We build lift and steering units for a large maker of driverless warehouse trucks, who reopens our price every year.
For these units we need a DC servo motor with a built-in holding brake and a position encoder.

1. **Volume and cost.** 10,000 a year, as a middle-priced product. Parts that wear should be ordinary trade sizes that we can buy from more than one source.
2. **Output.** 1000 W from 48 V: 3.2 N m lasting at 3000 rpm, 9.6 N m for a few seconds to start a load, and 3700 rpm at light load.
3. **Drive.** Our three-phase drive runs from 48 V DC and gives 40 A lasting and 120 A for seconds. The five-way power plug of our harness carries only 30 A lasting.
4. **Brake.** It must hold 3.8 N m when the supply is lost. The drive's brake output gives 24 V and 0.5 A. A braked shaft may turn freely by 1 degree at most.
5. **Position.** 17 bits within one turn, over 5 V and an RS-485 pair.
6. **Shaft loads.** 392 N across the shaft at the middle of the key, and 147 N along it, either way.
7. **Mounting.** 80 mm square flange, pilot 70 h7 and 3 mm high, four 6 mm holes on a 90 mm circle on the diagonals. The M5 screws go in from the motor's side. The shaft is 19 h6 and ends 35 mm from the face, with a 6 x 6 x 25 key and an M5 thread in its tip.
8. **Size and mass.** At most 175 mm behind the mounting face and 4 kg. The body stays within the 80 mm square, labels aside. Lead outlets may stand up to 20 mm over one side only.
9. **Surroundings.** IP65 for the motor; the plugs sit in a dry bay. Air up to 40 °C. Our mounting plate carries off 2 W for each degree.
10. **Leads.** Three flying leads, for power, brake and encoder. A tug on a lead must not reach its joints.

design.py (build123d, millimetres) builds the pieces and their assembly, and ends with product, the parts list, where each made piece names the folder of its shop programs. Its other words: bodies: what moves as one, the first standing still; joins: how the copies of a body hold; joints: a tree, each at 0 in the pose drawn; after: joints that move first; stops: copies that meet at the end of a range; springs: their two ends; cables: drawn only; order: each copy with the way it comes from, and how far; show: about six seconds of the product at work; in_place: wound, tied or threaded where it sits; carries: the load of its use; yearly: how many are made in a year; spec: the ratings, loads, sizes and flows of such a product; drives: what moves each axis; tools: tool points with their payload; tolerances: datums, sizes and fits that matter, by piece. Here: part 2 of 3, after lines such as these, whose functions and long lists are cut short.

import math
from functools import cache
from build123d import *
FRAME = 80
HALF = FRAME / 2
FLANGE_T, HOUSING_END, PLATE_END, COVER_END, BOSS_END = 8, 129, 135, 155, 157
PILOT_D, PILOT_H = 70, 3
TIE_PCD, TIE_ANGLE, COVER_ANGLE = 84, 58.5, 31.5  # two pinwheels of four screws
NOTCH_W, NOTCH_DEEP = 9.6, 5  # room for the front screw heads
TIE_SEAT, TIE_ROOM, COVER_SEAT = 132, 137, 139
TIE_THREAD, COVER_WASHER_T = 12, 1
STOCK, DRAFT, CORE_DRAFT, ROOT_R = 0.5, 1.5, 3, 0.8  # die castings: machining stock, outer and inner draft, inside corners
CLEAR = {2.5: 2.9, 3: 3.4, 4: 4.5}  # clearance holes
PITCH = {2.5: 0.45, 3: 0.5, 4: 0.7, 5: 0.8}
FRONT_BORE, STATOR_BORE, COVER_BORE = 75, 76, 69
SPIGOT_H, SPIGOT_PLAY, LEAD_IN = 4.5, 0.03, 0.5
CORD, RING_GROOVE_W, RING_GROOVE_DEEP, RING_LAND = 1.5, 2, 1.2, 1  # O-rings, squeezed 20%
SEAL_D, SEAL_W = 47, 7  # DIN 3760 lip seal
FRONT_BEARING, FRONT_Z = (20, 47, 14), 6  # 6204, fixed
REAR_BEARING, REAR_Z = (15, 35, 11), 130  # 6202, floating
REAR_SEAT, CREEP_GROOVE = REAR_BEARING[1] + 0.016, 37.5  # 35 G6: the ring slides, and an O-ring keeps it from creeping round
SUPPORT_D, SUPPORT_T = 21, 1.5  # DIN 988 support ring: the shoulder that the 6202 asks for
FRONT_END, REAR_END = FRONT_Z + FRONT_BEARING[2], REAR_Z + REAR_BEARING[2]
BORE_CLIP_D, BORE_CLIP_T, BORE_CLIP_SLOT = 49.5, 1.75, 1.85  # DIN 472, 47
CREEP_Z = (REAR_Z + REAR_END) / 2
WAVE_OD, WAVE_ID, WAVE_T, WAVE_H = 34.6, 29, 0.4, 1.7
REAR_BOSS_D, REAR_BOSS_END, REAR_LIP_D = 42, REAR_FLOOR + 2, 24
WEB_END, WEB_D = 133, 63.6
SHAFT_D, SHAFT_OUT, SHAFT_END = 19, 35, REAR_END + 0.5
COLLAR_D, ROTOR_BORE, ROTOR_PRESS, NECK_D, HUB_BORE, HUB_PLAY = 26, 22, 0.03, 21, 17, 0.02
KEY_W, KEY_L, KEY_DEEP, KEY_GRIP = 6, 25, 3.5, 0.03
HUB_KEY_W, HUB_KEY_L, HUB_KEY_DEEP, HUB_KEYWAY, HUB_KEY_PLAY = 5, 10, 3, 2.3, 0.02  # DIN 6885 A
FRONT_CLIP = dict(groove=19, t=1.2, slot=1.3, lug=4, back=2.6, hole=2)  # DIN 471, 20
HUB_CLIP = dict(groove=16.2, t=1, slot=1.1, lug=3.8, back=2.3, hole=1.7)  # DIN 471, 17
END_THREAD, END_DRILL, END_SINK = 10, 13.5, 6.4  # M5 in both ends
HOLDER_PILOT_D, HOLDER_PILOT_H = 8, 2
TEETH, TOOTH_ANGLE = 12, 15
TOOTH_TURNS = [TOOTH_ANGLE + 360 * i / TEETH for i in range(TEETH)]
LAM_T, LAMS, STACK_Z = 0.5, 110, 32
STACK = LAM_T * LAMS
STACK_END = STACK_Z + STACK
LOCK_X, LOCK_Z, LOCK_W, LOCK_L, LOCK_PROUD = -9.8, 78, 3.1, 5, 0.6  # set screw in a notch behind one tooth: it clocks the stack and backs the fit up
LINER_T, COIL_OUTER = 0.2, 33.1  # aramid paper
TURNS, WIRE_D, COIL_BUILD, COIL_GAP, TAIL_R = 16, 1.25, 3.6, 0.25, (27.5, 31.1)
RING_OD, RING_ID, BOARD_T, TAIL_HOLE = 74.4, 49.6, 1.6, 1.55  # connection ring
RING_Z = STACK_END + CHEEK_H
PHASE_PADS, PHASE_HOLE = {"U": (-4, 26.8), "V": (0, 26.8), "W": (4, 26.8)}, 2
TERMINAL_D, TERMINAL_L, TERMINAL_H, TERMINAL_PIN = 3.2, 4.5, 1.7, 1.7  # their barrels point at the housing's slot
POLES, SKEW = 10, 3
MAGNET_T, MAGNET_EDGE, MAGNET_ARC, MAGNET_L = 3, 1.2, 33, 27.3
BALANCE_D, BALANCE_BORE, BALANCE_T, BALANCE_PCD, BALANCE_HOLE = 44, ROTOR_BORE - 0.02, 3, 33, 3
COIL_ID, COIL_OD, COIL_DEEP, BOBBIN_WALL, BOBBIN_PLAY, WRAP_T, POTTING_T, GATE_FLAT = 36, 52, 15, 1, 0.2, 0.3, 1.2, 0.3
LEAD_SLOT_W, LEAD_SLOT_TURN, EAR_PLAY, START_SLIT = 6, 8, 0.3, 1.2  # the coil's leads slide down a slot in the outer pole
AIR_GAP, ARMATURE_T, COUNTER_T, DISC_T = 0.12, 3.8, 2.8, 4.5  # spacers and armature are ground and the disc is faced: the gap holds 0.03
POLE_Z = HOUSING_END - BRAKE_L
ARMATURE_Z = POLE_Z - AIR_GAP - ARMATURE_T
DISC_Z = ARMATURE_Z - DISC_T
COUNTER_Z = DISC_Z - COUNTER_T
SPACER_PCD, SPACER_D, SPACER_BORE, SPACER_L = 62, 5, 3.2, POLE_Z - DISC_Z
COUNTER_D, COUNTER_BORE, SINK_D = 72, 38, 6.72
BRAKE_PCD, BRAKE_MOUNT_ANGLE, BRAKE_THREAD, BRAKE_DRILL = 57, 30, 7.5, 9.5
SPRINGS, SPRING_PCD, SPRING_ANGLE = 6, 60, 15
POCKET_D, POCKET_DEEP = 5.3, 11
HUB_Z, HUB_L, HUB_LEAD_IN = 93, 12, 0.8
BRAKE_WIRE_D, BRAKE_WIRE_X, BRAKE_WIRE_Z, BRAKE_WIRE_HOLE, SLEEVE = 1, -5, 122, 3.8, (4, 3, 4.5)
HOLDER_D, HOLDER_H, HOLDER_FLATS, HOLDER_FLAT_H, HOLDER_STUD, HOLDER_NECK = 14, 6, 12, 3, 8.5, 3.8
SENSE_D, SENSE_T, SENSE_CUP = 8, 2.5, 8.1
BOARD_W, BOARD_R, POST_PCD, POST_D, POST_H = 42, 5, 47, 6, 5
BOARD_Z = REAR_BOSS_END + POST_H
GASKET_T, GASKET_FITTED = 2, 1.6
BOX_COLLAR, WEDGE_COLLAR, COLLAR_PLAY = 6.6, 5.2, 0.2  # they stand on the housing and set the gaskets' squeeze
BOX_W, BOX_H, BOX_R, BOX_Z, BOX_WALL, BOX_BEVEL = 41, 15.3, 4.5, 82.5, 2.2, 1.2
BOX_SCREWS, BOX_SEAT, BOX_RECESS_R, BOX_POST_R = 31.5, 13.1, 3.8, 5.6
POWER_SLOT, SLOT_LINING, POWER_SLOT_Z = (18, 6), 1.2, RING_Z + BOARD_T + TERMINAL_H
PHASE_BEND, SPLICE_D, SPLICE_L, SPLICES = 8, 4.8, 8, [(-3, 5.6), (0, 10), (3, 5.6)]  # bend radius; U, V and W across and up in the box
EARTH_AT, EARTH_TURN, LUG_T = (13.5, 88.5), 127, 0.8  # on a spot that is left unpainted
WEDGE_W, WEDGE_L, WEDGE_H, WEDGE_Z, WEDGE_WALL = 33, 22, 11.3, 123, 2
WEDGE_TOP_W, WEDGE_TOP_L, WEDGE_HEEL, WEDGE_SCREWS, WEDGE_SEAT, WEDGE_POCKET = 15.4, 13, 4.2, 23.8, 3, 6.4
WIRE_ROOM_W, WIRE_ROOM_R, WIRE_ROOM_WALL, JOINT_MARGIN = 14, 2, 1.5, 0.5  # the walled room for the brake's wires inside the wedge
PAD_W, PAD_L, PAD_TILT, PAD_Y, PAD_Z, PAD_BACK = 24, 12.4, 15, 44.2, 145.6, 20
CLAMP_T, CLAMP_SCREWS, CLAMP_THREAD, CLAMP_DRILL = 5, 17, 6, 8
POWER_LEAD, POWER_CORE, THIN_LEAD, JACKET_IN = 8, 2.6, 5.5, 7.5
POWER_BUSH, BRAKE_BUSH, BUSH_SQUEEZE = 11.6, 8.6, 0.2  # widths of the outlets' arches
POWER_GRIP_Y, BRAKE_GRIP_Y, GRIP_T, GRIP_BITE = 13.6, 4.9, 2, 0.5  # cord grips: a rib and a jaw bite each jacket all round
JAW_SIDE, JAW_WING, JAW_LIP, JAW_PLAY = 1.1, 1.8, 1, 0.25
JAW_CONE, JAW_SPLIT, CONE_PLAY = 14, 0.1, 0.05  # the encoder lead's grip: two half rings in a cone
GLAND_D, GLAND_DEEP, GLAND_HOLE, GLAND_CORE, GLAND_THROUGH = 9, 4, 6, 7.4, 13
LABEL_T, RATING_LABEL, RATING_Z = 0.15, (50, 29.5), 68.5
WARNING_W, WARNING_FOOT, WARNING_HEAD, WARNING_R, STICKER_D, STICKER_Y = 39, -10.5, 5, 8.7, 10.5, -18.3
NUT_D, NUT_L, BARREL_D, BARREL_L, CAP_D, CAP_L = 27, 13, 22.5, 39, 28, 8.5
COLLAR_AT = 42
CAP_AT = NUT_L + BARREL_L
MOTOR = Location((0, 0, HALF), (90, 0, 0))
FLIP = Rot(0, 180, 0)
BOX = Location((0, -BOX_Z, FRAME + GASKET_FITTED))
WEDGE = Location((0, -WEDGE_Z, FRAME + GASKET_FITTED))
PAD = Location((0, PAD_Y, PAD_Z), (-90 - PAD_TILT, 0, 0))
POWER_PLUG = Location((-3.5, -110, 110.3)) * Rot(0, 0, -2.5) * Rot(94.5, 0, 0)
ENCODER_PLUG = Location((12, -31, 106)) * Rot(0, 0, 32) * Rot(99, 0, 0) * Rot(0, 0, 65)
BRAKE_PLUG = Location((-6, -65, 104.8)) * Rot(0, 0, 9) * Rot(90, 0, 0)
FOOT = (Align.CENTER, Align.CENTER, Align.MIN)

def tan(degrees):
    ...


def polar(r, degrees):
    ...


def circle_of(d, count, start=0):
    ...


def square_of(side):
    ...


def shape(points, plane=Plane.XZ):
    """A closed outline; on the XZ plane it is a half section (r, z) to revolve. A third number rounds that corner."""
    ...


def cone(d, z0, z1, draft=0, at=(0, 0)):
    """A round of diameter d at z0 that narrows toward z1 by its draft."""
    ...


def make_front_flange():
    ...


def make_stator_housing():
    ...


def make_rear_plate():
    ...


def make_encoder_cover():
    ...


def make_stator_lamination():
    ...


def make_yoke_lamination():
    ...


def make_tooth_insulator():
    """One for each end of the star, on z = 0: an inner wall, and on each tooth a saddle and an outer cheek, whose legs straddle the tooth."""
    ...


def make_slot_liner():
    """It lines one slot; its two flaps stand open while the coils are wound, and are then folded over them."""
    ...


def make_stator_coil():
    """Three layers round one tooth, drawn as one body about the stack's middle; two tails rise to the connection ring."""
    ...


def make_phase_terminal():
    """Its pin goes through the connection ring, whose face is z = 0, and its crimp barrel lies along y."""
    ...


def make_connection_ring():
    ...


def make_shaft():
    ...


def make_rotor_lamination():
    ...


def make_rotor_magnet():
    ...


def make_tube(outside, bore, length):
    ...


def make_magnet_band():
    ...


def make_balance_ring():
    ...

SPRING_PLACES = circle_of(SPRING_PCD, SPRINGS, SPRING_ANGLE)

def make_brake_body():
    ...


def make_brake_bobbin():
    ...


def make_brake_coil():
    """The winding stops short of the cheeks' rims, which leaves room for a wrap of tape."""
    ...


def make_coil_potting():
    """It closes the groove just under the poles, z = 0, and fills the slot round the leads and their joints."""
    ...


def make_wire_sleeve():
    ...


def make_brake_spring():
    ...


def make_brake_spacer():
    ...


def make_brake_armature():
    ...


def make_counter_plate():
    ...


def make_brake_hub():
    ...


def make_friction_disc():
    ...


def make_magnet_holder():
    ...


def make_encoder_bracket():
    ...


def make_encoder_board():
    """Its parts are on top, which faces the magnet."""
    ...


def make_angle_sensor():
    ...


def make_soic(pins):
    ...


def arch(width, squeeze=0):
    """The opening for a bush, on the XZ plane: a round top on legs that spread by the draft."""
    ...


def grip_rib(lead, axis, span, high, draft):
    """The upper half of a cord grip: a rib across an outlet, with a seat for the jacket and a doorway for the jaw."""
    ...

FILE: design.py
def make_lead_jaw(lead, axis):
    """The lower half of a cord grip. It stands on the housing, z = 0, and its wings straddle the rib."""
    blade, gap, high = lead + 2 * JAW_SIDE, GRIP_T + 2 * JAW_PLAY, GASKET_FITTED + axis
    with BuildPart() as jaw:
        with BuildSketch():
            Rectangle(blade + 2 * JAW_WING, gap + 2 * JAW_LIP)
            with GridLocations(blade + 2 * JAW_WING, 1, 2, 1):
                Rectangle(2 * JAW_WING, gap, mode=Mode.SUBTRACT)
        extrude(amount=high - lead / 2 - 0.3, taper=1)
        with BuildSketch():
            Rectangle(blade - 0.1, GRIP_T + JAW_PLAY)
        extrude(amount=high - 0.1, taper=1)
        with Locations(Location((0, 0, high), (90, 0, 0))):
            Hole(lead / 2 - GRIP_BITE)
    return jaw.part


def make_power_lead_jaw():
    return make_lead_jaw(POWER_LEAD, POWER_BUSH / 2)


def make_brake_lead_jaw():
    return make_lead_jaw(THIN_LEAD, BRAKE_BUSH / 2)


def make_phase_splice():
    return make_tube(SPLICE_D, POWER_CORE, SPLICE_L)


def box_room(side, post_r):
    """A square with a screw post in each corner."""
    with BuildSketch() as room:
        Rectangle(side, side)
        with Locations(*square_of(BOX_SCREWS + 4)):
            RectangleRounded(2 * post_r + 4, 2 * post_r + 4, post_r, mode=Mode.SUBTRACT)
        fillet([v for v in room.vertices() if max(abs(v.X), abs(v.Y)) > side / 2 - 0.01], 1)
    return room.sketch


def box_notch():
    with BuildPart() as notch:
        extrude(Pos(0, BOX_W / 2 - BOX_WALL, 0) * arch(POWER_BUSH), BOX_WALL + 1, both=True)
    return notch.part


def make_outlet_box():
    with BuildPart() as box:
        with BuildSketch():
            RectangleRounded(BOX_W, BOX_W, BOX_R)
        extrude(amount=BOX_H, taper=DRAFT)
        chamfer(box.faces().sort_by(Axis.Z)[-1].edges(), BOX_BEVEL)
        with BuildSketch(Plane.XY.offset(BOX_SEAT)):
            with Locations(*square_of(BOX_SCREWS + 4)):
                RectangleRounded(2 * BOX_RECESS_R + 4, 2 * BOX_RECESS_R + 4, BOX_RECESS_R)
        extrude(amount=BOX_H - BOX_SEAT, taper=-10, mode=Mode.SUBTRACT)
        loft([Pos(0, 0, z) * box_room(BOX_W - 2 * (BOX_WALL + z * tan(2.6)), BOX_POST_R + z * tan(2.6)) for z in (0, BOX_H - BOX_WALL)], ruled=True, mode=Mode.SUBTRACT)
        fillet(box.faces().filter_by(Plane.XY).sort_by_distance((0, 0, BOX_H - BOX_WALL))[0].edges(), 0.8)
        add(Pos(0, POWER_GRIP_Y, 0) * grip_rib(POWER_LEAD, POWER_BUSH / 2, BOX_SCREWS - BOX_POST_R - 2, BOX_H - BOX_WALL, CORE_DRAFT))
        fillet([e for e in box.edges(Select.NEW) if e.center().Z > 0.1], 0.5)
        for at in square_of(BOX_SCREWS):
            add(cone(BOX_COLLAR, 0, -GASKET_FITTED, CORE_DRAFT, at))
            add(cone(CLEAR[2.5], BOX_SEAT, -GASKET_FITTED, -2.5, at), mode=Mode.SUBTRACT)
        add(box_notch(), mode=Mode.SUBTRACT)
    return box.part


def make_box_gasket():
    with BuildPart() as gasket:
        with BuildSketch():
            RectangleRounded(BOX_W, BOX_W, BOX_R)
            with BuildSketch(mode=Mode.SUBTRACT):  # window for the lead's jaw, the earth lug and the stator's screw
                add(box_room(BOX_W - 6.6, BOX_POST_R))
                with Locations((0, BOX_Z - POWER_SLOT_Z + POWER_SLOT[1] / 2 + 1)):
                    Rectangle(BOX_W, BOX_W, align=(Align.CENTER, Align.MAX), mode=Mode.SUBTRACT)
            with Locations((0, BOX_Z - POWER_SLOT_Z)):  # it keeps the phase wires off the edges of the housing's slot
                SlotOverall(*[size - 2 * SLOT_LINING for size in POWER_SLOT], mode=Mode.SUBTRACT)
            with Locations(*square_of(BOX_SCREWS)):
                Circle((BOX_COLLAR + COLLAR_PLAY) / 2, mode=Mode.SUBTRACT)
        extrude(amount=GASKET_T)
    return gasket.part


def wedge_body(wall=0):
    """The wedge, or with a wall the room inside it; +y is toward the flange."""
    foot, top, high, end = WEDGE_W / 2 - wall, WEDGE_TOP_W / 2 - 0.5 * wall, WEDGE_H - wall, WEDGE_L / 2 - wall
    toe, heel = 0.8 - 0.35 * wall, WEDGE_HEEL - 0.5 * wall
    with BuildPart() as wedge:
        extrude(shape([(-foot, 0), (foot, 0), (foot - 0.05, toe), (top, high), (-top, high), (0.05 - foot, toe)]), WEDGE_L, both=True)
        extrude(shape([(-end, 0), (end, 0), (end - high * tan(DRAFT), high), (WEDGE_L / 2 - WEDGE_TOP_L + 0.35 * wall, high),
                       (heel * tan(DRAFT) - end, heel)], Plane.YZ), WEDGE_W, both=True, mode=Mode.INTERSECT)
    return wedge.part


def wedge_screws():
    return [(side * WEDGE_SCREWS / 2, WEDGE_Z - BRAKE_WIRE_Z) for side in (-1, 1)]


def wedge_notch():
    with BuildPart() as notch:
        extrude(Pos(0, WEDGE_L / 2 - WEDGE_WALL, 0) * arch(BRAKE_BUSH), WEDGE_WALL + 1, both=True)
    return notch.part


def wire_room_wall():
    """From the grip's rib round the wires. It presses the gasket on the housing, ahead of the joint with the rear plate, which is wet."""
    back = WEDGE_Z - HOUSING_END + JOINT_MARGIN
    with BuildPart() as wall:
        for inset, draft, mode in ((0, -1, Mode.ADD), (WIRE_ROOM_WALL, 1, Mode.SUBTRACT)):
            half, radius = WIRE_ROOM_W / 2 + WIRE_ROOM_WALL - inset, WIRE_ROOM_R + WIRE_ROOM_WALL - inset
            plan = [(-half, back + inset, radius), (half, back + inset, radius), (half, BRAKE_GRIP_Y + inset), (-half, BRAKE_GRIP_Y + inset)]
            extrude(shape(plan, Plane.XY), WEDGE_H, taper=draft, mode=mode)
    return wall.part


def make_brake_lead_clamp():
    with BuildPart() as clamp:
        add(wedge_body())
        with BuildPart(mode=Mode.SUBTRACT):
            add(wedge_body(WEDGE_WALL))
            add(Pos(0, BRAKE_GRIP_Y, 0) * grip_rib(THIN_LEAD, BRAKE_BUSH / 2, WEDGE_W, WEDGE_H, 1), mode=Mode.SUBTRACT)
            add(wire_room_wall(), mode=Mode.SUBTRACT)
            for at in wedge_screws():
                add(cone(WEDGE_POCKET + 3, 0, WEDGE_H, -1, at), mode=Mode.SUBTRACT)
        for at in wedge_screws():
            add(cone(WEDGE_POCKET, WEDGE_SEAT, WEDGE_H, -1, at), mode=Mode.SUBTRACT)
            add(cone(WEDGE_COLLAR, 0, -GASKET_FITTED, 1, at))
            add(cone(CLEAR[2.5], -GASKET_FITTED, WEDGE_SEAT, -1, at), mode=Mode.SUBTRACT)
        add(wedge_notch(), mode=Mode.SUBTRACT)
    return clamp.part


def make_clamp_gasket():
    with BuildPart() as gasket:
        with BuildSketch():
            RectangleRounded(WEDGE_W, WEDGE_L, 0.5)
            with Locations(*wedge_screws()):
                Circle((WEDGE_COLLAR + COLLAR_PLAY) / 2, mode=Mode.SUBTRACT)
            with Locations((0, BRAKE_GRIP_Y + GRIP_T / 2 + JAW_PLAY + JAW_LIP + 0.15)):  # window for the lead's jaw and the wires
                RectangleRounded(2 * abs(BRAKE_WIRE_X) + BRAKE_WIRE_HOLE, 9, 0.5, align=(Align.CENTER, Align.MAX), mode=Mode.SUBTRACT)
        extrude(amount=GASKET_T)
    return gasket.part


def make_arch_bush(width, lead, wall, lip):
    """y = 0 is the wall's inner face; the lip behind it keeps the bush in."""
    with BuildPart() as bush:
        extrude(arch(width, BUSH_SQUEEZE), wall + 0.5, dir=(0, 1, 0))
        extrude(arch(width, lip), 1.5, dir=(0, -1, 0))
        with Locations(Location((0, 0, width / 2), (90, 0, 0))):
            Hole(lead / 2 - BUSH_SQUEEZE)
    return bush.part


def make_power_bush():
    return make_arch_bush(POWER_BUSH, POWER_LEAD, BOX_WALL, 1)


def make_brake_bush():
    return make_arch_bush(BRAKE_BUSH, THIN_LEAD, WEDGE_WALL, 0.7)


def make_encoder_bush():
    return make_tube(GLAND_D, THIN_LEAD - 2 * BUSH_SQUEEZE, GLAND_DEEP + 0.7)


def make_encoder_lead_jaw():
    """One of two half rings. They lie on the bush, and the clamp's cone shuts them on the jacket."""
    with BuildPart() as jaw:
        add(cone(GLAND_D, 0, GRIP_T, JAW_CONE))
        add(cone(THIN_LEAD - 2 * GRIP_BITE, 0, GRIP_T, -1), mode=Mode.SUBTRACT)
        extrude(shape([(-GLAND_D, 0), (JAW_SPLIT, 0), (JAW_SPLIT + GRIP_T * tan(1), GRIP_T), (-GLAND_D, GRIP_T)]), GLAND_D, both=True, mode=Mode.SUBTRACT)
    return jaw.part


def make_encoder_lead_clamp():
    with BuildPart() as clamp:
        with BuildSketch():
            RectangleRounded(PAD_W - 0.4, PAD_L, 0.5)
        extrude(amount=CLAMP_T, taper=2)
        add(cone(GLAND_D + 2 * CONE_PLAY, 0, GRIP_T, JAW_CONE), mode=Mode.SUBTRACT)
        add(cone(GLAND_HOLE, GRIP_T, CLAMP_T, -10), mode=Mode.SUBTRACT)
        for side in (-1, 1):
            add(cone(CLEAR[2.5], 0, CLAMP_T, -1, (side * CLAMP_SCREWS / 2, 0)), mode=Mode.SUBTRACT)
    return clamp.part


def make_rating_label():
    with BuildPart() as label:
        with BuildSketch():
            RectangleRounded(*RATING_LABEL, 1.5)
        extrude(amount=LABEL_T)
    return label.part


def make_warning_label():
    with BuildPart() as label:
        with BuildSketch() as outline:
            Polygon((-WARNING_W / 2, WARNING_FOOT), (WARNING_W / 2, WARNING_FOOT), (WARNING_R - 1, WARNING_HEAD), (1 - WARNING_R, WARNING_HEAD), align=None)
            fillet(outline.vertices().group_by(Axis.Y)[0], 1.5)
            with Locations((0, WARNING_HEAD)):
                Circle(WARNING_R)
        extrude(amount=LABEL_T)
    return label.part


def make_inspection_sticker():
    with BuildPart() as sticker:
        Cylinder(STICKER_D / 2, LABEL_T, align=FOOT)
    return sticker.part


# ---------------------------------------------------------------- Standard parts
def make_cap_screw(d, length):
    head, key = {2.5: (4.5, 2), 3: (5.5, 2.5), 4: (7, 3)}[d]
    with BuildPart() as screw:
        revolve(shape([(0, -length), (0.38 * d, -length), (d / 2, 0.12 * d - length), (d / 2, 0), (head / 2, 0), (head / 2, 0.9 * d), (0.45 * head, d), (0, d)]), Axis.Z)
        with BuildSketch(Plane.XY.offset(d)):
            RegularPolygon(key / 2, 6, major_radius=False)
        extrude(amount=-0.55 * d, mode=Mode.SUBTRACT)
    return screw.part


def make_pan_screw(d, length):
    head, high = {2.5: (5, 2.1), 3: (5.6, 2.4)}[d]
    with BuildPart() as screw:
        revolve(shape([(0, -length), (0.38 * d, -length), (d / 2, 0.12 * d - length), (d / 2, 0), (head / 2, 0), (head / 2, high), (0, high)]), Axis.Z)
        fillet(screw.edges().filter_by(GeomType.CIRCLE).sort_by(Axis.Z)[-1], high / 2)
        with BuildSketch(Plane.XY.offset(high)):
            Rectangle(d, d / 5)
            Rectangle(d / 5, d)
        extrude(amount=-0.6 * high, mode=Mode.SUBTRACT)
    return screw.part


def make_sunk_screw(length):
    with BuildPart() as screw:
        revolve(shape([(0, -length), (1.15, -length), (1.5, 0.35 - length), (1.5, 1.5 - SINK_D / 2), (SINK_D / 2, 0), (0, 0)]), Axis.Z)
        with BuildSketch():
            RegularPolygon(1, 6, major_radius=False)
        extrude(amount=-1.3, mode=Mode.SUBTRACT)
    return screw.part


def make_set_screw():
    with BuildPart() as screw:
        revolve(shape([(0, -LOCK_L), (1.15, -LOCK_L), (1.5, 0.35 - LOCK_L), (1.5, 0), (0, 0)]), Axis.Z)
        with BuildSketch():
            RegularPolygon(0.75, 6, major_radius=False)
        extrude(amount=-2, mode=Mode.SUBTRACT)
    return screw.part


def make_lock_washer():
    with BuildPart() as washer:
        add(make_tube(5.6, 3.1, COVER_WASHER_T))
        Box(3, 0.3, 3, align=(Align.MIN, Align.CENTER, Align.CENTER), mode=Mode.SUBTRACT)
    return washer.part


def make_bearing_ring(size, outer):
    bore, outside, width = size
    split, ball = bore + 0.32 * (outside - bore), 0.3 * (outside - bore)
    with BuildPart() as ring:
        add(make_tube(outside, split + 0.1, width) if outer else make_tube(split, bore, width))
        rounds = ring.edges().filter_by(GeomType.CIRCLE).group_by(SortBy.RADIUS)
        chamfer(rounds[-1] if outer else rounds[0], 0.3)
        with Locations((0, 0, width / 2)):  # the balls' track, and its groove in the inner ring
            Torus((bore + outside) / 4, ball / 2 + (0 if outer else 0.05), mode=Mode.ADD if outer else Mode.SUBTRACT)
    return ring.part


def make_support_ring():
    return make_tube(SUPPORT_D, REAR_BEARING[0] + 0.1, SUPPORT_T)


def make_o_ring(seat):
    with BuildPart() as ring:
        Torus((seat - CORD) / 2, CORD / 2)
    return ring.part


def make_oil_seal():
    r, room, w = FRONT_BEARING[0] / 2, (SEAL_D - FRONT_BEARING[0]) / 2, SEAL_W
    case = [(0.93, 0), (1.008, 0.1), (1.008, 0.9), (0.93, 1), (0.76, 1), (0.72, 0.95), (0.72, 0.28)]
    lips = [(0.3, 0.28), (0.25, 0.42), (0.3, 0.56), (0.41, 0.62), (0.41, 0.72), (0.3, 0.76), (0.36, 0.8), (0.36, 0.88), (0.3, 0.95), (0.23, 0.95),
            (-0.03, 0.72), (0.205, 0.28), (0.21, 0.18), (0, 0.1), (0, 0.04), (0.22, 0)]
    with BuildPart() as seal:
        revolve(shape([*[(r + a * room, b * w) for a, b in case], *[(r + a * w, b * w) for a, b in lips]]), Axis.Z)
    return seal.part


def make_wave_washer():
    wave = (WAVE_H - WAVE_T) / 2
    rims = [Edge.make_spline([(*polar(d / 2, a), wave + wave * math.cos(math.radians(3 * a))) for a in range(0, 360, 10)], periodic=True) for d in (WAVE_ID, WAVE_OD)]
    with BuildPart() as washer:
        extrude(Face.make_surface_from_curves(*rims), amount=WAVE_T, dir=(0, 0, 1))
    return washer.part


def make_bore_circlip():
    r, back, lug, gap, hole = BORE_CLIP_D / 2, 4.4, 6.4, 7.3, 2.5
    with BuildPart() as clip:
        with BuildSketch():
            Circle(r + back)
            with Locations((0, -0.2 * back)):
                Circle(r - 0.8 * back, mode=Mode.SUBTRACT)
            with Locations((0, -r)):
                RectangleRounded(gap + 4 * hole, 2 * lug, 1.5)
            Circle(r, mode=Mode.INTERSECT)
            Rectangle(gap, 2 * r, align=(Align.CENTER, Align.MAX), mode=Mode.SUBTRACT)
            with Locations(*[(side * (gap / 2 + hole), lug - r - hole) for side in (-1, 1)]):
                Circle(hole / 2, mode=Mode.SUBTRACT)
        extrude(amount=BORE_CLIP_T)
    return clip.part


def make_shaft_circlip(groove, t, slot, lug, back, hole):
    r = groove / 2
    with BuildPart() as clip:
        with BuildSketch():
            with Locations((0, 0.2 * back)):
                Circle(r + 0.8 * back)
            Rectangle(6 * hole, 2 * r, align=(Align.CENTER, Align.MAX))
            Circle(r + lug, mode=Mode.INTERSECT)
            Circle(r, mode=Mode.SUBTRACT)
            Rectangle(2 * hole, 2 * r, align=(Align.CENTER, Align.MAX), mode=Mode.SUBTRACT)
            with Locations(*[(side * 2 * hole, -math.sqrt((r + lug / 2) ** 2 - (2 * hole) ** 2)) for side in (-1, 1)]):
                Circle(hole / 2, mode=Mode.SUBTRACT)
        extrude(amount=t)
    return clip.part


def make_key(width, length, square_end=False):
    """It stands on x = 0 and runs along z, with its middle at 0."""
    with BuildPart() as key:
        with BuildSketch(Plane.YZ):
            SlotOverall(length, width, rotation=90)
            if square_end:
                Rectangle(width, length / 2, align=(Align.CENTER, Align.MAX))
        extrude(amount=width)
        chamfer(key.faces().sort_by(Axis.X)[0].edges() + key.faces().sort_by(Axis.X)[-1].edges(), 0.3)
    return key.part


def make_encoder_magnet():
    with BuildPart() as magnet:
        Cylinder(SENSE_D / 2, SENSE_T, align=FOOT)
        chamfer(magnet.edges().filter_by(GeomType.CIRCLE), 0.2)
    return magnet.part


def make_earth_lug():
    with BuildPart() as lug:
        with BuildSketch():
            Circle(3)
            Rectangle(7, 4, align=(Align.MIN, Align.CENTER))
            Circle(1.6, mode=Mode.SUBTRACT)
        extrude(amount=LUG_T)
        with BuildSketch(Plane.YZ.offset(6)):
            with Locations((0, 2.2)):
                Circle(2.1)
                Circle(1.5, mode=Mode.SUBTRACT)
        extrude(amount=6)
    return lug.part


# ---------------------------------------------------------------- Plugs: z runs from the lead to the mating end
def make_gland_nut():
    r = NUT_D / 2
    with BuildPart() as nut:
        revolve(shape([(POWER_LEAD / 2, 0), (r - 3, 0), (r - 0.3, 2), (r - 0.3, NUT_L - 2.5), (r, NUT_L - 2.5), (r, NUT_L - 0.5), (r - 0.5, NUT_L),
                       (9.5, NUT_L), (9.5, 3), (POWER_LEAD / 2, 3)]), Axis.Z)
        with BuildSketch():  # spanner flats
            with PolarLocations(r + 0.5, 6, 10):
                Rectangle(4, 14)
        extrude(amount=NUT_L - 2.5, mode=Mode.SUBTRACT)
        with Locations((0, 0, NUT_L)):
            with PolarLocations(r, 6, 40):
                Box(2.4, 1.6, 3, mode=Mode.SUBTRACT)
    return nut.part


def make_connector_body():
    r = BARREL_D / 2
    with BuildPart() as body:
        revolve(shape([(POWER_LEAD / 2, 3), (9.5, 3), (9.5, NUT_L), (r - 0.4, NUT_L), (r - 0.4, NUT_L + 1), (r, NUT_L + 1), (r, COLLAR_AT + 1.5),
                       (r + 2.2, COLLAR_AT + 1.5), (r + 2.2, COLLAR_AT + 4), (r, COLLAR_AT + 4), (r, CAP_AT + CAP_L - 2), (r - 2, CAP_AT + CAP_L - 2),
                       (r - 2, CAP_AT - 4), (0, CAP_AT - 4), (0, NUT_L + 10), (POWER_LEAD / 2, NUT_L + 10)]), Axis.Z)
        with Locations((0, 0, NUT_L + 11)):  # finger flats
            with PolarLocations(r + 1, 2, 10):
                Box(4, 14, 14, mode=Mode.SUBTRACT)
        with Locations((0, 0, COLLAR_AT + 3)):
            with PolarLocations(r + 2.3, 2, 120):
                Box(3, 3, 4, mode=Mode.SUBTRACT)
        for at in circle_of(10, 5, 54):  # U, V, W, earth and a spare pin
            add(cone(2, CAP_AT - 4, CAP_AT + 4, at=at))
    return body.part


def make_connector_cap():
    r = CAP_D / 2
    with BuildPart() as cap:
        revolve(shape([(BARREL_D / 2, 0), (r, 0), (r, CAP_L - 0.6), (r - 0.6, CAP_L), (2, CAP_L), (2, CAP_L + 1.4), (2.7, CAP_L + 1.4), (2.5, CAP_L + 2.6),
                       (0.8, CAP_L + 2.6), (0.8, CAP_L), (0, CAP_L), (0, CAP_L - 2), (BARREL_D / 2, CAP_L - 2)]), Axis.Z)
        with BuildSketch(Plane.XY.offset(1.5)):  # grip flutes
            with PolarLocations(r + 0.5, 8, 12):
                Polygon((-1.4, -2.2), (0, -3.4), (0, 3.4), (-1.4, 2.2), align=None)
        extrude(amount=CAP_L, mode=Mode.SUBTRACT)
    return cap.part


def make_cap_tether():
    """A strap from an eye on the cap's stud, in a loop to a ring round the barrel; it leaves along +x."""
    face, ring, thick, wide, loop = CAP_AT + CAP_L + 0.7, COLLAR_AT + 0.9, 1.2, 2, 21
    with BuildPart() as tether:
        with BuildSketch(Plane.XY.offset(face - thick / 2)):
            Circle(3.8)
            Polygon((1, -3.4), (9, -wide / 2), (9, wide / 2), (1, 3.4), align=None)
            Circle(2, mode=Mode.SUBTRACT)
            with Locations((5.8, 0)):
                Circle(0.8, mode=Mode.SUBTRACT)
        with BuildSketch(Plane.XY.offset(ring - thick / 2)):
            Circle(BARREL_D / 2 + 1.8)
            Circle(BARREL_D / 2, mode=Mode.SUBTRACT)
        extrude(amount=thick)
        with BuildSketch(Plane.XZ):
            with BuildLine():
                Line((8.5, face), (loop, face))
                ThreePointArc((loop, face), (loop + (face - ring) / 2, (face + ring) / 2), (loop, ring))
                Line((loop, ring), (BARREL_D / 2 + 1, ring))
            trace(line_width=thick - 0.2)
        extrude(amount=wide / 2 - 0.05, both=True)
    return tether.part


def make_encoder_plug():
    """Six-way IEEE 1394 style plug: hood with two latch keys."""
    side = [(8.5, 0), (9.2, 1), (9.2, 6), (7, 9), (7, 13), (9.2, 14), (10.5, 16), (10.5, 26), (8.5, 32)]
    with BuildPart() as hood:
        extrude(shape([*side, *[(-x, z) for x, z in side[::-1]]]), 5.5, both=True)
        chamfer(hood.edges().filter_by(lambda e: abs(e.center().Y) > 5.4), 0.6)
        with Locations((0, 5.5, 23), (0, -5.5, 23)):
            Box(11, 0.8, 6, mode=Mode.SUBTRACT)
        add(cone(THIN_LEAD, 0, 8), mode=Mode.SUBTRACT)
    return hood.part


def make_plug_shell():
    with BuildPart() as shell:
        with BuildSketch(Plane.XY.offset(32)) as mouth:
            Rectangle(11.5, 6.2)
            chamfer(mouth.vertices().group_by(Axis.X)[0], 1.6)
            Rectangle(8, 3, mode=Mode.SUBTRACT)
            with GridLocations(14, 1, 2, 1):  # latch hooks
                Rectangle(2.6, 3)
        extrude(amount=6.5)
    return shell.part


def make_brake_plug():
    """Two-way 4.2 mm pitch housing with its catch."""
    with BuildPart() as plug:
        Box(9.6, 6, 14, align=FOOT)
        with Locations((0, 0, 14)):
            Box(11.5, 8, 16, align=FOOT)
        chamfer(plug.edges().filter_by(Axis.Z), 0.6)
        extrude(shape([(4, 17), (5.4, 17), (4, 22)], Plane.YZ), 1.7, both=True)
        with GridLocations(4.2, 1, 2, 1):
            Box(3.4, 3.4, 8, align=FOOT, mode=Mode.SUBTRACT)
        with Locations((-2.1, 0, 21), (2.1, 0, 21)):
            Box(3.8, 3.8, 9, align=FOOT, mode=Mode.SUBTRACT)
    return plug.part


# ---------------------------------------------------------------- Assembly
def at(z, x=0, y=0, turn=0):
    return MOTOR * Location((x, y, z), (0, 0, turn))


def lam_z(i):
    return STACK_Z + i * LAM_T


MAGNET_TURNS = [(row, (row - 0.5) * SKEW + 360 * i / POLES) for row in (0, 1) for i in range(POLES)]
RING_MIDDLE = RING_LAND + RING_GROOVE_W / 2
BOARD = at(BOARD_Z + BOARD_T) * FLIP
LUG = Location((EARTH_AT[0], -EARTH_AT[1], FRAME), (0, 0, EARTH_TURN))
POWER_OUTLET = BOX * Pos(0, BOX_W / 2 - BOX_WALL - 0.5, 0)
BOBBIN = at(POLE_Z + POTTING_T, turn=LEAD_SLOT_TURN)
TERMINALS = [at(RING_Z + BOARD_T, x, y) for x, y in PHASE_PADS.values()]
SPLICE_PLACES = [BOX * Location((x, BOX_Z - POWER_SLOT_Z + PHASE_BEND, z), (-90, 0, 0)) for x, z in SPLICES]
BRAKE_OUTLET = WEDGE * Pos(0, WEDGE_L / 2 - WEDGE_WALL - 0.2, 0)

if __name__ == "__main__":
    stator_lamination, rotor_lamination, rotor_magnet = make_stator_lamination(), make_rotor_lamination(), make_rotor_magnet()
    yoke_lamination, insulator, liner, coil = make_yoke_lamination(), make_tooth_insulator(), make_slot_liner(), make_stator_coil()
    terminal, splice, balance_ring = make_phase_terminal(), make_phase_splice(), make_balance_ring()
    spring, spacer, lock_washer = make_brake_spring(), make_brake_spacer(), make_lock_washer()
    tie_screw, m3_screw, clamp_screw, sunk_screw = make_cap_screw(4, 12), make_cap_screw(3, 10), make_cap_screw(2.5, 8), make_sunk_screw(16)
    box_screw, board_screw = make_cap_screw(2.5, 18), make_pan_screw(2.5, 12)
    lead_screw, lead_jaw = make_cap_screw(2.5, 10), make_encoder_lead_jaw()
    assembly = Compound(children=[
        MOTOR * make_stator_housing(),  # Stator housing-1
        MOTOR * make_front_flange(),  # Front flange-1
        MOTOR * make_rear_plate(),  # Rear plate-1
        MOTOR * make_encoder_cover(),  # Encoder cover-1
        *[at(NOTCH_DEEP, x, y) * FLIP * tie_screw for x, y in circle_of(TIE_PCD, 4, TIE_ANGLE)],  # Housing screw, thread lock
        *[at(TIE_SEAT, x, y) * tie_screw for x, y in circle_of(TIE_PCD, 4, TIE_ANGLE)],  # Housing screw, thread lock
        *[at(COVER_SEAT, x, y) * lock_washer for x, y in circle_of(TIE_PCD, 4, COVER_ANGLE)],  # Lock washer
        *[at(COVER_SEAT + COVER_WASHER_T, x, y) * m3_screw for x, y in circle_of(TIE_PCD, 4, COVER_ANGLE)],  # Cover screw, thread lock
        at(FLANGE_T + RING_MIDDLE) * make_o_ring(FRONT_BORE),  # Flange O-ring-1
        at(HOUSING_END - RING_MIDDLE) * make_o_ring(STATOR_BORE),  # Plate O-ring-1
        at(PLATE_END + RING_MIDDLE) * make_o_ring(COVER_BORE),  # Cover O-ring-1
        at(-PILOT_H) * make_oil_seal(),  # Oil seal-1
        at(FRONT_Z) * make_bearing_ring(FRONT_BEARING, True),  # Front bearing outer ring-1
        at(FRONT_Z) * make_bearing_ring(FRONT_BEARING, False),  # Front bearing inner ring-1
        at(FRONT_END) * make_bore_circlip(),  # Bore circlip-1
        at(FRONT_Z - FRONT_CLIP["t"]) * make_shaft_circlip(**FRONT_CLIP),  # Bearing circlip-1
        at(REAR_Z) * make_bearing_ring(REAR_BEARING, True),  # Rear bearing outer ring-1
        at(REAR_Z) * make_bearing_ring(REAR_BEARING, False),  # Rear bearing inner ring-1
        at(REAR_Z - SUPPORT_T) * make_support_ring(),  # Support ring-1
        at(REAR_END) * make_wave_washer(),  # Wave washer-1
        at(CREEP_Z) * make_o_ring(CREEP_GROOVE),  # Bearing O-ring-1
        *[at(lam_z(i)) * stator_lamination for i in range(LAMS)],  # Stator lamination
        *[at(lam_z(i)) * yoke_lamination for i in range(LAMS)],  # Yoke lamination
        at(STACK_Z, turn=TOOTH_ANGLE) * FLIP * insulator,  # Tooth insulator-1
        at(STACK_END, turn=TOOTH_ANGLE) * insulator,  # Tooth insulator-2
        *[at(STACK_Z, turn=turn + 180 / TEETH) * liner for turn in TOOTH_TURNS],  # Slot liner
        *[at(STACK_Z + STACK / 2, turn=turn) * coil for turn in TOOTH_TURNS],  # Stator coil
        at(RING_Z) * make_connection_ring(),  # Connection ring-1
        *[place * terminal for place in TERMINALS],  # Phase terminal
        Pos(LOCK_X, -LOCK_Z, FRAME + LOCK_PROUD) * make_set_screw(),  # Stator screw, thread lock-1
        MOTOR * make_shaft(),  # Shaft-1
        at(KEY_L / 2 - SHAFT_OUT, SHAFT_D / 2 - KEY_DEEP) * make_key(KEY_W, KEY_L, True),  # Output key-1
        *[at(z) * balance_ring for z in (STACK_Z - BALANCE_T, STACK_END)],  # Balance ring
        *[at(lam_z(i)) * rotor_lamination for i in range(LAMS // 2)],  # Rotor lamination
        *[at(lam_z(i + 1)) * Rot(180, 0, 0) * rotor_lamination for i in range(LAMS // 2, LAMS)],  # Rotor lamination
        *[at(STACK_Z + row * STACK / 2 + (STACK / 2 - MAGNET_L) / 2, turn=turn) * rotor_magnet for row, turn in MAGNET_TURNS],  # Rotor magnet
        at(STACK_Z) * make_magnet_band(),  # Rotor magnet band-1
        at(HUB_Z + HUB_L / 2, HUB_BORE / 2 - HUB_KEY_DEEP) * make_key(HUB_KEY_W, HUB_KEY_L),  # Hub key-1
        at(HUB_Z) * make_brake_hub(),  # Brake hub-1
        at(HUB_Z + HUB_L) * make_shaft_circlip(**HUB_CLIP),  # Hub circlip-1
        at(POLE_Z) * make_brake_body(),  # Brake body-1
        BOBBIN * make_brake_bobbin(),  # Brake bobbin-1
        BOBBIN * make_brake_coil(),  # Brake coil-1
        at(POLE_Z, turn=LEAD_SLOT_TURN) * make_coil_potting(),  # Coil potting-1
        at(BRAKE_WIRE_Z, BRAKE_WIRE_X, HALF) * Rot(90, 0, 0) * make_wire_sleeve(),  # Wire grommet-1
        *[at(POLE_Z - AIR_GAP, x, y) * spring for x, y in SPRING_PLACES],  # Brake spring
        at(ARMATURE_Z) * make_brake_armature(),  # Brake armature-1
        at(DISC_Z) * make_friction_disc(),  # Friction disc-1
        *[at(DISC_Z, x, y) * spacer for x, y in circle_of(SPACER_PCD, 3)],  # Brake spacer
        at(COUNTER_Z) * make_counter_plate(),  # Counter plate-1
        *[at(COUNTER_Z, x, y) * FLIP * sunk_screw for x, y in circle_of(SPACER_PCD, 3)],  # Counter plate screw, thread lock
        *[at(WEB_END, x, y) * m3_screw for x, y in circle_of(BRAKE_PCD, 3, BRAKE_MOUNT_ANGLE)],  # Brake screw, thread lock
        at(SHAFT_END) * make_magnet_holder(),  # Magnet holder-1
        at(SHAFT_END + HOLDER_H - SENSE_T) * make_encoder_magnet(),  # Encoder magnet-1
        at(REAR_BOSS_END) * make_encoder_bracket(),  # Encoder bracket-1
        BOARD * make_encoder_board(),  # Encoder board-1
        BOARD * Pos(0, 0, BOARD_T) * make_angle_sensor(),  # Angle sensor-1
        BOARD * Location((0, -12, BOARD_T), (0, 0, 90)) * make_soic(14),  # Microcontroller-1
        BOARD * Pos(0, 11, BOARD_T) * make_soic(8),  # Line transceiver-1
        *[at(BOARD_Z + BOARD_T, x, y) * board_screw for x, y in circle_of(POST_PCD, 4, 45)],  # Board screw, thread lock
        MOTOR * PAD * Pos(0, 0, -GLAND_DEEP) * make_encoder_bush(),  # Encoder bush-1
        *[MOTOR * PAD * Rot(0, 0, turn) * lead_jaw for turn in (0, 180)],  # Encoder lead jaw
        MOTOR * PAD * make_encoder_lead_clamp(),  # Encoder lead clamp-1
        *[MOTOR * PAD * Pos(side * CLAMP_SCREWS / 2, 0, CLAMP_T) * lead_screw for side in (-1, 1)],  # Encoder clamp screw, thread lock
        LUG * make_earth_lug(),  # Earth lug-1
        LUG * Pos(0, 0, LUG_T) * lock_washer,  # Lock washer-5
        LUG * Pos(0, 0, LUG_T + COVER_WASHER_T) * make_pan_screw(3, 6),  # Earth screw-1
        BOX * Pos(0, 0, -GASKET_FITTED) * make_box_gasket(),  # Box gasket-1
        BOX * Pos(0, POWER_GRIP_Y, -GASKET_FITTED) * make_power_lead_jaw(),  # Power lead jaw-1
        *[place * splice for place in SPLICE_PLACES],  # Phase splice
        POWER_OUTLET * make_power_bush(),  # Power bush-1
        BOX * make_outlet_box(),  # Outlet box-1
        *[BOX * Pos(x, y, BOX_SEAT) * box_screw for x, y in square_of(BOX_SCREWS)],  # Box screw, thread lock
        WEDGE * Pos(0, 0, -GASKET_FITTED) * make_clamp_gasket(),  # Clamp gasket-1
        WEDGE * Pos(0, BRAKE_GRIP_Y, -GASKET_FITTED) * make_brake_lead_jaw(),  # Brake lead jaw-1
        BRAKE_OUTLET * make_brake_bush(),  # Brake bush-1
        WEDGE * make_brake_lead_clamp(),  # Brake lead clamp-1
        *[WEDGE * Pos(x, y, WEDGE_SEAT) * clamp_screw for x, y in wedge_screws()],  # Brake clamp screw, thread lock
        at(RATING_Z, -HALF) * Rot(0, -90, 0) * make_rating_label(),  # Rating label-1
        at(BOSS_END) * make_warning_label(),  # Warning label-1
        at(BOSS_END, 0, STICKER_Y) * make_inspection_sticker(),  # Inspection sticker-1
        POWER_PLUG * make_connector_body(),  # Power plug-1

        POWER_PLUG * make_gland_nut(),  # Power plug gland nut-1
        POWER_PLUG * Pos(0, 0, CAP_AT) * make_connector_cap(),  # Power plug cap-1
        POWER_PLUG * Rot(0, 0, -47) * make_cap_tether(),  # Cap tether-1
        ENCODER_PLUG * make_encoder_plug(),  # Encoder plug-1
        ENCODER_PLUG * make_plug_shell(),  # Encoder plug shell-1
        BRAKE_PLUG * make_brake_plug(),  # Brake plug-1
    ])


def copies(name, last, first=1):
    return [f"{name}-{i}" for i in range(first, last + 1)]


def point(place, x=0, y=0, z=0):
    return [round(v, 2) for v in (place * Pos(x, y, z)).position]


def way(place, x=0, y=0, z=0):
    return [round(v, 3) for v in (place * Pos(x, y, z)).position - place.position]


def wire(d, finish, *marks):
    """A wire through marks, each a point and a direction."""
    return {"d": d, "finish": finish, "through": [["frame", list(p), list(w)] for p, w in marks]}


def cable(d, finish, start, *between, end):
    """A lead from start to end, each a point and a direction, on a smooth curve through the points between."""
    points = [start[0], *between, end[0]]
    ways = [start[1], *[list(((Vector(b) - Vector(a)).normalized() + (Vector(c) - Vector(b)).normalized()).normalized())
                        for a, b, c in zip(points, points[1:], points[2:])], end[1]]
    return wire(d, finish, *zip(points, ways))


def phase_wires(finish, terminal, splice, across, up):
    """A tail from the ring's terminal, straight out through the housing's slot and round one bend to its splice, and the lead's core from there."""
    mouth = point(terminal, 0, TERMINAL_L - 1, TERMINAL_H)
    bend = [*mouth[:2], round(point(splice)[2] - PHASE_BEND, 2)]
    return [wire(POWER_CORE, finish, (mouth, UP), (bend, UP), (point(splice), FRONT), (point(splice, z=SPLICE_L / 2), FRONT)),
            wire(POWER_CORE, finish, (point(splice, z=SPLICE_L / 2), FRONT), (point(splice, z=SPLICE_L), FRONT),
                 (point(POWER_OUTLET, across, -JACKET_IN, POWER_BUSH / 2 + up), FRONT))]


def brake_wire(finish, side):
    """From its joint on the bobbin's ear, through the housing's grommet and in a loop under the wedge into the jacket."""
    start, x, y = point(BOBBIN, side * START_SLIT, COIL_OD / 2, BRAKE_WIRE_Z - POLE_Z - POTTING_T), BRAKE_WIRE_X + 0.55 * side, WEDGE_Z - BRAKE_WIRE_Z
    return wire(BRAKE_WIRE_D, finish, (start, way(BOBBIN, y=1)), (point(WEDGE, x, y, -GASKET_FITTED - SLEEVE[2]), UP), (point(WEDGE, x, y, -GASKET_FITTED), UP),
                (point(WEDGE, x - 0.1, y - 1.7, 1.9), [0.2, -0.75, 0.65]), (point(WEDGE, x + 3.5, y - 3.7, 4.5 - 0.45 * side), [0.95, 0.15, 0.3]),
                (point(BRAKE_OUTLET, 1.75 + 0.25 * side, -JACKET_IN, BRAKE_BUSH / 2 + 0.7 - 0.55 * side), FRONT))


def stacked(name, sheets):
    """The step that builds a stack of laminations aside."""
    return {"group": name, "steps": [put(sheets[0]), *[put(sheet, side=REAR, travel=2) for sheet in sheets[1:]]]}


def put(*names, side=None, travel=30):
    return {"put": list(names), **({"from": side, "travel": travel} if side else {})}


def fit(d, z, size, position=None, **more):
    """The tolerance of a round face on the shaft's axis."""
    return {"at": [-d / 2, 0, z], "size": size, **({"position": position} if position else {}), **more}


def lands(bore, root, way, size):
    """The tolerance of a spigot, on both sides of its O-ring."""
    return [fit(bore - SPIGOT_PLAY, root + way * z, size) for z in (RING_LAND / 2, SPIGOT_H - 2 * LEAD_IN)]


def level(d, z, place=0.05):
    """The tolerance of a face across the axis, from the first datum."""
    return {"at": [-d / 2, 0, z], "place": place}


def made(folder, material, finish, **more):
    return {"folder": folder, "material": material, "finish": finish, **more}


def bought(name, material, finish, grams, **more):
    return {"bought": name, "material": material, "finish": finish, "grams": grams, **more}


FRONT, REAR, UP = [0, 1, 0], [0, -1, 0], [0, 0, 1]
STATOR_LAMS, YOKE_LAMS, ROTOR_LAMS = copies("Stator lamination", LAMS), copies("Yoke lamination", LAMS), copies("Rotor lamination", LAMS)
STACKS = {"star": STATOR_LAMS, "yoke": YOKE_LAMS, "front core": ROTOR_LAMS[:LAMS // 2], "rear core": ROTOR_LAMS[LAMS // 2:]}
LINERS, PHASE_TERMINALS = copies("Slot liner", TEETH), copies("Phase terminal", 3)
MAGNETS, COILS, BRAKE_SPRINGS = copies("Rotor magnet", 2 * POLES), copies("Stator coil", TEETH), copies("Brake spring", SPRINGS)
PAD_UP = way(MOTOR * PAD, z=1)
CAST_BLACK, BLACK_PLASTIC, BLUE_PLASTIC = "#2b2c33 paint", "#202126 plastic", "#5a7fe0 plastic"
POWER_CONNECTOR = "sealed circular cable connector SP21, 5 pins, 30 A, IP68, with cap"
ENCODER_CONNECTOR = "encoder plug, 6 ways, IEEE 1394 style"

product = {
    "name": "1000 W 48 V servo motor with brake and magnetic encoder, 80 mm frame",
    "yearly": 10000,
    "pieces": {
        "Stator housing": made("stator_housing", "aluminium 6063-T6", "#1b1c21 gloss paint"),
        "Front flange": made("front_flange", "aluminium A380", CAST_BLACK),
        "Rear plate": made("rear_plate", "aluminium A380", CAST_BLACK),
        "Encoder cover": made("encoder_cover", "aluminium A380", CAST_BLACK),
        "Stator lamination": made("stator_lamination", "electrical steel M400-50A", "steel"),
        "Yoke lamination": made("yoke_lamination", "electrical steel M400-50A", "steel"),
        "Tooth insulator": made("tooth_insulator", "PA6-GF30", "#e8e2cf plastic"),
        "Connection ring": made("connection_ring", "FR4", "green"),
        "Shaft": made("shaft", "steel C45", "bright steel", threads=[{"male": False, "d": 5, "pitch": PITCH[5], "from": [0, 0, SHAFT_END - HOLDER_PILOT_H - 0.5], "to": [0, 0, SHAFT_END - END_THREAD]}]),
        "Rotor lamination": made("rotor_lamination", "electrical steel M400-50A", "steel"),
        "Balance ring": made("balance_ring", "brass C260", "brass"),
        "Brake body": made("brake_body", "sintered steel", "blackened steel"),  # soft-magnetic iron powder
        "Brake bobbin": made("brake_bobbin", "PA6-GF30", "#e8e2cf plastic"),
        "Brake spring": made("brake_spring", "spring steel", "bright steel"),
        "Brake armature": made("brake_armature", "mild steel S235", "zinc steel"),
        "Friction disc": made("friction_disc", "bakelite", "#6b5a2e plastic"),  # resin-bonded holding-brake lining, static friction 0.40 or more
        "Brake spacer": made("brake_spacer", "free-cutting steel 11SMnPb30", "bright steel"),
        "Counter plate": made("counter_plate", "mild steel S235", "zinc steel"),
        "Brake hub": made("brake_hub", "sintered steel", "steel"),
        "Magnet holder": made("magnet_holder", "aluminium 6061-T6", "aluminium", threads=[{"male": True, "d": 5, "pitch": PITCH[5], "from": [0, 0, -HOLDER_PILOT_H - 1.5], "to": [0, 0, -HOLDER_STUD]}]),
        "Encoder bracket": made("encoder_bracket", "PA6-GF30", BLACK_PLASTIC),
        "Encoder board": made("encoder_board", "FR4", "green"),
        "Outlet box": made("outlet_box", "aluminium A380", CAST_BLACK),
        "Box gasket": made("box_gasket", "rubber FKM", "black rubber"),
        "Power bush": made("power_bush", "rubber FKM", "black rubber"),
        "Power lead jaw": made("power_lead_jaw", "PA6-GF30", BLACK_PLASTIC),
        "Brake lead jaw": made("brake_lead_jaw", "PA6-GF30", BLACK_PLASTIC),
        "Brake lead clamp": made("brake_lead_clamp", "PA6-GF30", BLACK_PLASTIC),
        "Clamp gasket": made("clamp_gasket", "rubber FKM", "black rubber"),
        "Brake bush": made("brake_bush", "rubber FKM", "black rubber"),
        "Encoder lead jaw": made("encoder_lead_jaw", "PA6-GF30", BLACK_PLASTIC),
        "Encoder lead clamp": made("encoder_lead_clamp", "PA6-GF30", BLACK_PLASTIC),
        "Encoder bush": made("encoder_bush", "rubber FKM", "black rubber"),
        "Rating label": made("rating_label", "PET", "#dfe2e6 plastic"),
        "Warning label": made("warning_label", "PET", "#eeeef2 plastic"),
        "Inspection sticker": made("inspection_sticker", "PET", "#14965a plastic"),
        "Stator coil": bought(f"enamelled copper wire {WIRE_D} mm, class F, {TURNS} turns, varnished", "copper", "copper", 24.2),
        "Slot liner": bought(f"aramid slot paper {LINER_T} mm, class H, cut from the roll and folded", "aramid paper", "#efe6c8 plastic", 0.4),
        "Phase terminal": bought("right-angle board-in crimp terminal, 2.5 mm2, 30 A", "copper, tinned", "tin", 0.3),
        "Phase splice": bought("crimp splice for 2.5 mm2, 30 A, with heat-shrink sleeve", "copper, tinned", "black plastic", 0.6),
        "Brake coil": bought("enamelled copper wire 0.236 mm, 1030 turns, taped: brake coil 24 V 10 W, 3.8 N m", "copper", "copper", 57),
        "Coil potting": bought("epoxy potting resin", "epoxy resin", "black plastic", 2.4),
        "Wire grommet": bought(f"silicone sleeve 4 x 3, cut to {SLEEVE[2]}", "silicone", "white rubber", 0.03),
        "Rotor magnet": bought("arc magnet NdFeB N42SH, 12 x 27.3 x 3", "neodymium", "nickel", 6.1),
        "Rotor magnet band": bought("glass banding tape, epoxy impregnated, 0.25 mm", "glass fibre", "#d9c98f plastic", 3.8),
        "Encoder magnet": {"bought": f"MAGNET {SENSE_D}x{SENSE_T}"},  # magnetised across its diameter
        "Angle sensor": bought("MT6835 magnetic angle encoder chip, TSSOP-16, read at 17 bits, to 125 C", "epoxy", "black plastic", 0.06),
        "Microcontroller": bought("AVR32DD14 microcontroller, SOIC-14, 5 V, to 125 C", "epoxy", "black plastic", 0.13),
        "Line transceiver": bought("THVD1450 RS-485 transceiver, SOIC-8, 5 V, to 125 C", "epoxy", "black plastic", 0.08),
        # Both bearings are sealed and greased for life; balls and seals are drawn with the outer ring
        "Front bearing outer ring": {"bought": "BEARING 6204", "grams": 78},
        "Front bearing inner ring": {"bought": "BEARING 6204", "grams": 28},
        "Rear bearing outer ring": {"bought": "BEARING 6202", "grams": 33},
        "Rear bearing inner ring": {"bought": "BEARING 6202", "grams": 12},
        "Support ring": bought("support ring 15 x 21 x 1.5, steel, DIN 988", "spring steel", "bright steel", 2),
        "Oil seal": bought("rotary shaft seal 20 x 47 x 7, type AS, fkm", "rubber", "black rubber", 16),
        "Flange O-ring": {"bought": f"ORING {FRONT_BORE - 2 * CORD:g}x{CORD}", "material": "rubber FKM"},
        "Plate O-ring": {"bought": f"ORING {STATOR_BORE - 2 * CORD:g}x{CORD}", "material": "rubber FKM"},
        "Cover O-ring": {"bought": f"ORING {COVER_BORE - 2 * CORD:g}x{CORD}", "material": "rubber FKM"},
        "Bearing O-ring": {"bought": f"ORING {CREEP_GROOVE - 2 * CORD:g}x{CORD}", "material": "rubber FKM"},
        "Wave washer": bought("wave spring washer for bearing 6202, 34.6 x 29 x 0.4, 3 high free, 60 N at 1.7", "spring steel", "bright steel", 0.9, flexible=True),
        "Bore circlip": bought("bore circlip DIN 472 47 x 1.75, groove 49.5 x 1.85", "spring steel", "blackened spring steel", 6.5),
        "Bearing circlip": bought("shaft circlip DIN 471 20 x 1.2, groove 19 x 1.3", "spring steel", "blackened spring steel", 1.3),
        "Hub circlip": bought("shaft circlip DIN 471 17 x 1, groove 16.2 x 1.1", "spring steel", "blackened spring steel", 0.8),
        "Output key": bought("parallel key DIN6885 C 6 x 6 x 25, steel C45", "steel C45", "bright steel", 6.8),
        "Hub key": bought("parallel key DIN6885 A 5 x 5 x 10, steel C45", "steel C45", "bright steel", 1.7),
        # The thread lock also seals the screws of the outlets, whose holes go through the housing's wall.
        "Housing screw, thread lock": {"bought": "ISO4762 M4x12", "finish": "nickel"},
        "Cover screw, thread lock": {"bought": "ISO4762 M3x10", "finish": "nickel"},
        "Lock washer": bought("spring lock washer M3, DIN 7980, square section, 3.1 x 5.6 x 1", "spring steel", "zinc steel", 0.13),
        "Brake screw, thread lock": {"bought": "ISO4762 M3x10", "finish": "nickel"},
        "Counter plate screw, thread lock": {"bought": "ISO10642 M3x16"},
        "Board screw, thread lock": {"bought": "ISO7045 M2.5x12"},
        "Box screw, thread lock": {"bought": "ISO4762 M2.5x18", "finish": "nickel"},
        "Stator screw, thread lock": {"bought": f"ISO4026 M3x{LOCK_L}"},
        "Earth screw": {"bought": "ISO7045 M3x6"},
        "Brake clamp screw, thread lock": {"bought": "ISO4762 M2.5x8", "finish": "nickel"},
        "Encoder clamp screw, thread lock": {"bought": "ISO4762 M2.5x10", "finish": "nickel"},
        "Earth lug": bought("bare ring terminal 2.5 mm2, M3", "copper, tinned", "tin", 0.7),
        "Power plug": bought(POWER_CONNECTOR, "PA6", BLACK_PLASTIC, 24),
        "Power plug gland nut": bought(POWER_CONNECTOR, "PA6", BLUE_PLASTIC, 4),
        "Power plug cap": bought(POWER_CONNECTOR, "PA6", BLUE_PLASTIC, 3),
        "Cap tether": bought(POWER_CONNECTOR, "TPE", BLACK_PLASTIC, 0.5),
        "Encoder plug": bought(ENCODER_CONNECTOR, "PBT", "#a9afb6 plastic", 7),
        "Encoder plug shell": bought(ENCODER_CONNECTOR, "steel", "nickel", 2),
        "Brake plug": bought("plug housing, 2 ways, 4.2 mm pitch, 9 A", "PA6", "#c9cdcb plastic", 2),
    },
    "bodies": {
        "frame": ["Stator housing-1"],
        # The friction disc turns with the rotor; it also floats along its splines by half the air gap
        "rotor": ["Shaft-1", "Output key-1", *copies("Balance ring", 2), *ROTOR_LAMS, *MAGNETS, "Rotor magnet band-1", "Hub key-1", "Brake hub-1", "Hub circlip-1",
                  "Friction disc-1", "Magnet holder-1", "Encoder magnet-1", "Front bearing inner ring-1", "Rear bearing inner ring-1", "Bearing circlip-1", "Support ring-1"],
        "armature": ["Brake armature-1"],
    },
    "joins": [
        # The laminations' strip comes coated with bonding varnish; each stack is squared on a mandrel, pressed and cured into one block
        *[[a, b, "glue"] for sheets in STACKS.values() for a, b in zip(sheets, sheets[1:])],
        *[[star, yoke, "press"] for star, yoke in zip(STATOR_LAMS, YOKE_LAMS)],
        *[[lamination, "Stator housing-1", "press"] for lamination in YOKE_LAMS],
        *[[lamination, "Shaft-1", "press"] for lamination in ROTOR_LAMS],
        *[[ring, "Shaft-1", "press"] for ring in copies("Balance ring", 2)],
        *[[magnet, f"Balance ring-{row + 1}", "glue"] for magnet, (row, _) in zip(MAGNETS, MAGNET_TURNS)],
        *[["Rotor magnet band-1", magnet, "glue"] for magnet in MAGNETS],
        *[[part, "Connection ring-1", "solder"] for part in (*COILS, *PHASE_TERMINALS)],
        *[[coil, part, "glue"] for coil, liner in zip(COILS, LINERS) for part in (liner, *copies("Tooth insulator", 2))],  # impregnating varnish
        ["Front bearing outer ring-1", "Front flange-1", "glue"],  # retaining compound
        ["Front bearing inner ring-1", "Shaft-1", "press"], ["Rear bearing inner ring-1", "Shaft-1", "press"],
        ["Oil seal-1", "Front flange-1", "press"], ["Output key-1", "Shaft-1", "press"], ["Hub key-1", "Shaft-1", "press"],
        ["Bore circlip-1", "Front flange-1", "snap"], ["Bearing circlip-1", "Shaft-1", "snap"], ["Hub circlip-1", "Shaft-1", "snap"],
        ["Brake coil-1", "Brake bobbin-1", "linked"], ["Coil potting-1", "Brake body-1", "glue"], ["Coil potting-1", "Brake bobbin-1", "glue"],
        ["Wire grommet-1", "Stator housing-1", "press"], ["Encoder magnet-1", "Magnet holder-1", "glue"],
        ["Magnet holder-1", "Shaft-1", "glue"],  # thread lock on its stud and pilot, since the shaft reverses
        ["Angle sensor-1", "Encoder board-1", "solder"], ["Microcontroller-1", "Encoder board-1", "solder"], ["Line transceiver-1", "Encoder board-1", "solder"],
        ["Rating label-1", "Stator housing-1", "glue"], ["Warning label-1", "Encoder cover-1", "glue"], ["Inspection sticker-1", "Encoder cover-1", "glue"],
    ],
    "joints": [
        {"name": "shaft", "type": "hinge", "on": "frame", "moves": "rotor", "at": point(MOTOR), "axis": FRONT, "after": {"brake": AIR_GAP}},
        {"name": "brake", "type": "slide", "on": "frame", "moves": "armature", "at": point(at(ARMATURE_Z)), "axis": REAR, "range": [0, AIR_GAP]},
    ],
    "stops": [{"joint": "brake", "at": 0, "between": ["Brake armature-1", "Friction disc-1"]},
              {"joint": "brake", "at": AIR_GAP, "between": ["Brake armature-1", "Brake body-1"]}],
    "springs": [{"copy": name, "from": ["frame", point(at(POLE_Z + POCKET_DEEP, x, y))], "to": ["armature", point(at(POLE_Z - AIR_GAP, x, y))]}
                for name, (x, y) in zip(BRAKE_SPRINGS, SPRING_PLACES)],
    "drives": [{"joint": "shaft", "by": ["Stator coil-1", "Rotor magnet band-1"], "rated": 3.2, "peak": 9.6, "speed": 3000 * 6, "brake": True}],  # 3700 rpm at most
    "tools": [{"on": "Shaft-1", "at": point(at(KEY_L / 2 - SHAFT_OUT)), "payload_kg": 40}],  # 392 N across the shaft
